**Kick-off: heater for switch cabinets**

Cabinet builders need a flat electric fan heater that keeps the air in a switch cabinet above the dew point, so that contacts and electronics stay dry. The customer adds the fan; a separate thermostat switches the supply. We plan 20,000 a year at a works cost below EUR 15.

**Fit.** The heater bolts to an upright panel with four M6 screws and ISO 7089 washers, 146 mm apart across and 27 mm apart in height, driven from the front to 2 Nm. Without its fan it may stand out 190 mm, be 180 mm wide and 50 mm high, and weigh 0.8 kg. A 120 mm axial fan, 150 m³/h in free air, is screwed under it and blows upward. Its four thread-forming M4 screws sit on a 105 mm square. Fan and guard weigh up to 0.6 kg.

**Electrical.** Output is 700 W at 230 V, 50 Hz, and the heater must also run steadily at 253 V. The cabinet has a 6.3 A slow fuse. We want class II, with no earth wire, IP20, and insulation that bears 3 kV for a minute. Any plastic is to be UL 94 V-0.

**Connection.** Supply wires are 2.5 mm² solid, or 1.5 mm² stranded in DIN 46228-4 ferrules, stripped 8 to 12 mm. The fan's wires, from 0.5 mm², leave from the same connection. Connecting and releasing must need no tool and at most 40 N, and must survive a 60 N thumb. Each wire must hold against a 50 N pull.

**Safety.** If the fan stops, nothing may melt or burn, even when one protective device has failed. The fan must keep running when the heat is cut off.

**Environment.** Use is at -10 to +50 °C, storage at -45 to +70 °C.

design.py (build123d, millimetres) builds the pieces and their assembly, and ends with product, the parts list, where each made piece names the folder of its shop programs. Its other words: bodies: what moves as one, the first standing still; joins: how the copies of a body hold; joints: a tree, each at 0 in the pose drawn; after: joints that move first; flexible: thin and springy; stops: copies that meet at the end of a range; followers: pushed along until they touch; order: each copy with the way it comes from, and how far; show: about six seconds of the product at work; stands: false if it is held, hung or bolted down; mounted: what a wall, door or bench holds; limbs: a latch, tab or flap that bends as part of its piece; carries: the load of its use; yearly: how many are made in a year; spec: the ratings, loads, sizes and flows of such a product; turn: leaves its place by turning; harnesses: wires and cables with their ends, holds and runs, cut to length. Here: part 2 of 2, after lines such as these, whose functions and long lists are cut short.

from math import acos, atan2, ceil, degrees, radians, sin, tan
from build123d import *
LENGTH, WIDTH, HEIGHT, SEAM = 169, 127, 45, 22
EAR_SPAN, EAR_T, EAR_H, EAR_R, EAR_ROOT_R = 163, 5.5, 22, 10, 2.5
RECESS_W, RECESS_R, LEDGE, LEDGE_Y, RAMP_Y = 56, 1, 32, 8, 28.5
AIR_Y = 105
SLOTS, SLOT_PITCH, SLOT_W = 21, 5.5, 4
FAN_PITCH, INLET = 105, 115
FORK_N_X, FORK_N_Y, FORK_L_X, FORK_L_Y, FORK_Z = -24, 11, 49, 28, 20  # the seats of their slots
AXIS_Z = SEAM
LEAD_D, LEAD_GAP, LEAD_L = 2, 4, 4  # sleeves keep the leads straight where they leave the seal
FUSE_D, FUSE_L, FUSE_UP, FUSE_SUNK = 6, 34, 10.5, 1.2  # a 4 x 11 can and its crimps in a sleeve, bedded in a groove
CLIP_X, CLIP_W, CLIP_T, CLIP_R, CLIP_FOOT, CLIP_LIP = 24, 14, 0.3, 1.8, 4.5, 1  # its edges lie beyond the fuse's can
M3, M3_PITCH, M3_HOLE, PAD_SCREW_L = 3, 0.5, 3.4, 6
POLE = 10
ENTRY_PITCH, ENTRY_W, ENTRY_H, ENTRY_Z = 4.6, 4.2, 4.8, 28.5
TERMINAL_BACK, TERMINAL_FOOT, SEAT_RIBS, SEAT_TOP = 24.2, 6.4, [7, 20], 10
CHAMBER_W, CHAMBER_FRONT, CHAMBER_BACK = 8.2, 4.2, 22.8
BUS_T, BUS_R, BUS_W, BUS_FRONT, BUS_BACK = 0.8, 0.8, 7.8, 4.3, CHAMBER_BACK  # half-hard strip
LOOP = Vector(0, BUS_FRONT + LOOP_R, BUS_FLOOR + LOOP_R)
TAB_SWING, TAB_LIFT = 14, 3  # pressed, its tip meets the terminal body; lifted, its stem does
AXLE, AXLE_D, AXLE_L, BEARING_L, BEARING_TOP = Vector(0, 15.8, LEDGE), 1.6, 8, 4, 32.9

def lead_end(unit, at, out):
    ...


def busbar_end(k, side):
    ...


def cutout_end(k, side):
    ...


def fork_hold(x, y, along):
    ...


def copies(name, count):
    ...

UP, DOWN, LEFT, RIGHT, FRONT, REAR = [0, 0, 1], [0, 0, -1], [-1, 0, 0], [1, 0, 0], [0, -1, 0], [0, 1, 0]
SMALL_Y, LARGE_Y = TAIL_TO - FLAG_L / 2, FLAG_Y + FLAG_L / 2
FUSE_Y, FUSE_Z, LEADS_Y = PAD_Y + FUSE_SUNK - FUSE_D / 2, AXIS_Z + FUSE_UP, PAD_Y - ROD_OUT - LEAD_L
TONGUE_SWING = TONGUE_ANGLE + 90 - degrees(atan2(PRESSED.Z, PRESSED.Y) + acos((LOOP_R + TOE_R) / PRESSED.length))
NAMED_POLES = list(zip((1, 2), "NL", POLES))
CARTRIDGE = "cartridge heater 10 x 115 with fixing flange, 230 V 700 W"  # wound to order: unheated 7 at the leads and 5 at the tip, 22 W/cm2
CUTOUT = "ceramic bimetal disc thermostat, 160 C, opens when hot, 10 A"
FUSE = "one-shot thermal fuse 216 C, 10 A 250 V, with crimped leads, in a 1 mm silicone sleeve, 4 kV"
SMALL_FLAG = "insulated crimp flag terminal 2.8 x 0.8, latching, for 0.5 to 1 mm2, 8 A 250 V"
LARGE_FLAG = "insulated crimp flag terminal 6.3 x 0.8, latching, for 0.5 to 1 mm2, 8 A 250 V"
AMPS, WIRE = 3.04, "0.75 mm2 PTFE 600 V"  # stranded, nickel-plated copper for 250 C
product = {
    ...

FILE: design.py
    "pieces": {
        "Lower shell": {"folder": "lower_shell", "material": "PA6-GF30 V0", "finish": "#4a4849 plastic"},
        "Upper shell": {"folder": "upper_shell", "material": "PA6-GF30 V0", "finish": "#4a4849 plastic"},
        "Finned body": {"folder": "finned_body", "material": "aluminium A380", "finish": "aluminium"},
        "Spacer": {"folder": "spacer", "material": "silicone", "finish": "black rubber"},  # 70 Shore A, post-cured
        "Terminal body": {"folder": "terminal_body", "material": "PA6 V0", "finish": "#333231 plastic"},
        "Release tab": {"folder": "release_tab", "material": "PBT-GF30 V0", "finish": "#2a2928 plastic"},  # stays stiff in damp air
        "Busbar": {"folder": "busbar", "material": "brass C260", "finish": "tin"},
        "Clamp spring": {"folder": "clamp_spring", "material": "stainless spring steel 301", "finish": "stainless steel", "flexible": True},
        "Fuse clip": {"folder": "fuse_clip", "material": "stainless spring steel 301", "finish": "stainless steel", "flexible": True},
        "Cartridge heater": {"bought": CARTRIDGE, "material": "stainless steel 304", "finish": "stainless steel", "grams": 39},
        "Cartridge leads": {"bought": CARTRIDGE, "material": "copper", "finish": "white fibre sleeve", "grams": 0.1},
        "Cut-out cap": {"bought": CUTOUT, "material": "aluminium", "finish": "aluminium", "grams": 0.8},
        "Cut-out bracket": {"bought": CUTOUT, "material": "stainless steel", "finish": "stainless steel", "grams": 1.5},
        "Cut-out body": {"bought": CUTOUT, "material": "steatite ceramic", "finish": "white ceramic", "grams": 4.2},
        "Cut-out tabs": {"bought": CUTOUT, "material": "nickel-plated steel", "finish": "nickel", "grams": 1.4},
        "Thermal fuse": {"bought": FUSE, "finish": "black rubber", "grams": 2},
        "Busbar receptacle": {"bought": SMALL_FLAG, "material": "brass", "finish": "tin", "grams": 0.4, "flexible": True},
        "Busbar boot": {"bought": SMALL_FLAG, "material": "silicone", "finish": "black rubber", "grams": 0.1},
        "Cut-out receptacle": {"bought": LARGE_FLAG, "material": "nickel-plated steel", "finish": "nickel", "grams": 0.8, "flexible": True},
        "Cut-out boot": {"bought": LARGE_FLAG, "material": "silicone", "finish": "black rubber", "grams": 0.2},
        "Housing screw": {"bought": "TAPPING 3.5x13"},
        # Small heads clear the step in the cut-out's bracket; all four M3 screws take a 230 C thread lock
        "Pad screw": {"bought": "small pan head screw M3x6, head 5, with high-temperature thread lock", "material": "steel", "finish": "nickel", "grams": 0.5,
                      "threads": [{"male": True, "d": M3, "pitch": M3_PITCH, "from": [0, 0, 0], "to": [0, 0, -PAD_SCREW_L]}]},
        "Rivet": {"bought": "RIVET 2x1.4", "material": "brass", "finish": "tin"},
    },
    "bodies": {"housing": [], **{f"tab {pole}": [f"Release tab-{k}"] for k, pole, x in NAMED_POLES}},
    "joins": [
        ["Upper shell-1", "Lower shell-1", "snap"],  # at the rear; the nose is screwed
        ["Fuse clip-1", "Thermal fuse-1", "clamp"],
        *[[spacer, "Finned body-1", "press"] for spacer in copies("Spacer", 4)],
        *[[f"Busbar-{k}", "Terminal body-1", "snap"] for k in (1, 2)],
        *[[f"Busbar receptacle-{k}", f"Busbar-{k}", "clamp"] for k in (1, 2)],
        *[[flag, "Cut-out tabs-1", "clamp"] for flag in copies("Cut-out receptacle", 2)],
    ],
    "joints": [{"name": f"press {pole}", "type": "hinge", "on": "housing", "moves": f"tab {pole}", "at": [x, AXLE.Y, AXLE.Z], "axis": RIGHT, "range": [-TAB_LIFT, TAB_SWING]}
               for k, pole, x in NAMED_POLES],
    "stops": [{"joint": f"press {pole}", "at": end, "between": [f"Release tab-{k}", "Terminal body-1"]}
              for k, pole, x in NAMED_POLES for end in (-TAB_LIFT, TAB_SWING)],
    "limbs": [{"name": f"tongues {pole}", "of": f"Clamp spring-{k}", "box": [[-POLE / 2, 0, LOOP.Z], [POLE / 2, BUS_BACK, LEDGE]],
               "at": [x, LOOP.Y, LOOP.Z], "axis": LEFT, "range": [0, ceil(TONGUE_SWING)]} for k, pole, x in NAMED_POLES],
    "followers": [{"joint": f"tongues {pole}", "between": [f"tongues {pole}", f"Release tab-{k}"], "toward": -1} for k, pole, x in NAMED_POLES],
    # One series circuit: L busbar, thermal fuse, cut-out, cartridge, N busbar. The installer brings the supply to the terminal.
    # Fuse and cartridge come with their leads cut to length and terminated
    "harnesses": [
        {"name": "Fuse", "after": "Cut-out receptacle-2",
         "ends": {"terminal L": busbar_end(2, 1), "cut-out in": cutout_end(2, 1),
                  "fuse in": lead_end("Thermal fuse-1", [CLIP_X + FUSE_L / 2, FUSE_Y, FUSE_Z], RIGHT),
                  "fuse out": lead_end("Thermal fuse-1", [CLIP_X - FUSE_L / 2, FUSE_Y, FUSE_Z], LEFT)},
         "holds": {"fork L": fork_hold(FORK_L_X, FORK_L_Y, REAR)},
         "runs": [["terminal L", 44, [FORK_L_X - 9, FORK_L_Y - 10, FORK_Z], "fork L", 28, "fuse in"],
                  ["fuse out", 43, [-7, LARGE_Y - 1, FUSE_Z + 3], "cut-out in"]],
         "wires": [["L", "terminal L.1", "fuse in.1", f"{WIRE} brown", AMPS],
                   ["L fused", "fuse out.1", "cut-out in.1", f"{WIRE} brown", AMPS]]},
        {"name": "Element", "after": "Cut-out receptacle-1",
         "ends": {"terminal N": busbar_end(1, -1), "cut-out out": cutout_end(1, -1),
                  "element L": lead_end("Cartridge leads-1", [-LEAD_GAP / 2, LEADS_Y, AXIS_Z], FRONT),
                  "element N": lead_end("Cartridge leads-1", [LEAD_GAP / 2, LEADS_Y, AXIS_Z], FRONT)},
         "holds": {"fork N": fork_hold(FORK_N_X, FORK_N_Y, RIGHT)},
         "runs": [["cut-out out", 46, [-20, LARGE_Y + 4, 8], [-8, LARGE_Y + 5, 11], "element L"],
                  ["element N", 60, [-3, LARGE_Y, 16], [-14, TERMINAL_BACK, 12], [FORK_N_X - 6, FORK_N_Y + 6, 15], "fork N", 28, "terminal N"]],
         "wires": [["L switched", "cut-out out.1", "element L.1", f"{WIRE} black", AMPS],
                   ["N", "element N.1", "terminal N.1", f"{WIRE} blue", AMPS]]},
    ],
    "order": [
        {"group": "heater", "steps": [
            {"put": ["Finned body-1"]},
            {"put": ["Cartridge heater-1", "Cartridge leads-1"], "from": FRONT, "travel": 125},
            {"put": ["Cut-out cap-1", "Cut-out body-1", "Cut-out bracket-1", "Cut-out tabs-1"], "from": FRONT, "travel": 30},
            {"put": ["Thermal fuse-1"], "from": FRONT, "travel": 30},
            {"put": ["Fuse clip-1"], "from": FRONT, "travel": 30},
            {"put": copies("Pad screw", 4), "from": FRONT, "travel": 30},
            {"put": copies("Cut-out receptacle", 2) + copies("Cut-out boot", 2), "from": FRONT, "travel": 15},
            {"put": ["Spacer-1", "Spacer-3"], "from": LEFT, "travel": 20},
            {"put": ["Spacer-2", "Spacer-4"], "from": RIGHT, "travel": 20}]},
        *[{"group": f"contact {pole}", "steps": [
            {"put": [f"Busbar-{k}"]},
            {"put": [f"Clamp spring-{k}"], "from": FRONT, "travel": 25},
            {"put": [f"Rivet-{k}"], "from": DOWN, "travel": 5}]} for k, pole, x in NAMED_POLES],
        {"group": "terminal", "steps": [
            {"put": ["Terminal body-1"]},
            # Each toe is hooked under the tunnels, and the contact then shuts it in
            *[{"put": [f"Release tab-{k}"], "turn": {"at": [x, 8.5, 32.8], "axis": RIGHT, "angle": 27},
               "path": [[0, 1.3, 0], [0, 0, 15]]} for k, pole, x in NAMED_POLES],
            *[{"put": [f"@contact {pole}"], "from": DOWN, "travel": 30} for pole in "NL"],
            # These hang on the heater's long leads, and go on while the terminal is held above its pocket
            {"put": copies("Busbar receptacle", 2) + copies("Busbar boot", 2), "from": REAR, "travel": 8}]},
        {"put": ["Lower shell-1"]},
        {"put": ["@heater"], "from": UP, "travel": 40},
        {"put": ["@terminal"], "from": UP, "travel": 40},
        {"put": ["Upper shell-1"], "from": UP, "travel": 40},
        {"put": copies("Housing screw", 2), "from": UP, "travel": 40},
    ],
    "show": [{"move": {f"press {pole}": angle}, "seconds": 1.5} for pole in "NL" for angle in (TAB_SWING, 0)],
    "carries": [{"on": ["Lower shell-1"], "newtons": 6}],  # the installer's fan and its guard
    "stands": False,
    "mounted": ["Lower shell-1", "Upper shell-1"],
    "spec": {
        "size": [EAR_SPAN, LENGTH, HEIGHT], "grams": 700, "celsius": [-45, 70],
        # Class II, so the casting has no earth; the installer adds the fan and a 6.3 A slow fuse
        "volts": 230, "amps": AMPS, "hz": 50, "watts": 700, "ka": 1.5, "ip": 20, "cooling": "AF",
        "hot": {"Cartridge heater-1": 350, "Finned body-1": 185},  # at their middles in air of 50 C; the cut-outs' seats are near 140
        "mates": [["Lower shell-1", f"holes {FAN_PITCH}"], ["Lower shell-1", "panel flange"], ["Upper shell-1", "panel flange"],
                  ["Terminal body-1", "wire 2.5 mm2"]],
        "flows": [{"of": "air", "in": [5 * SLOT_PITCH, AIR_Y + 18.5, 1], "out": [5 * SLOT_PITCH, AIR_Y + 7.5, HEIGHT - 1]}],
        "work": [{"drive": f"press {pole}", "by": "finger", "out": f"tongues {pole}", "travel": 14} for pole in "NL"],
        "loads": [{"joint": "press L", "newtons": 60},  # a thumb's full force; about 25 N opens the clamp
                  {"on": "Terminal body-1", "newtons": 50, "way": FRONT, "at": [POLE, CHAMBER_FRONT, ENTRY_Z]}],  # pull on a wire, IEC 60998-2-2
    },
}
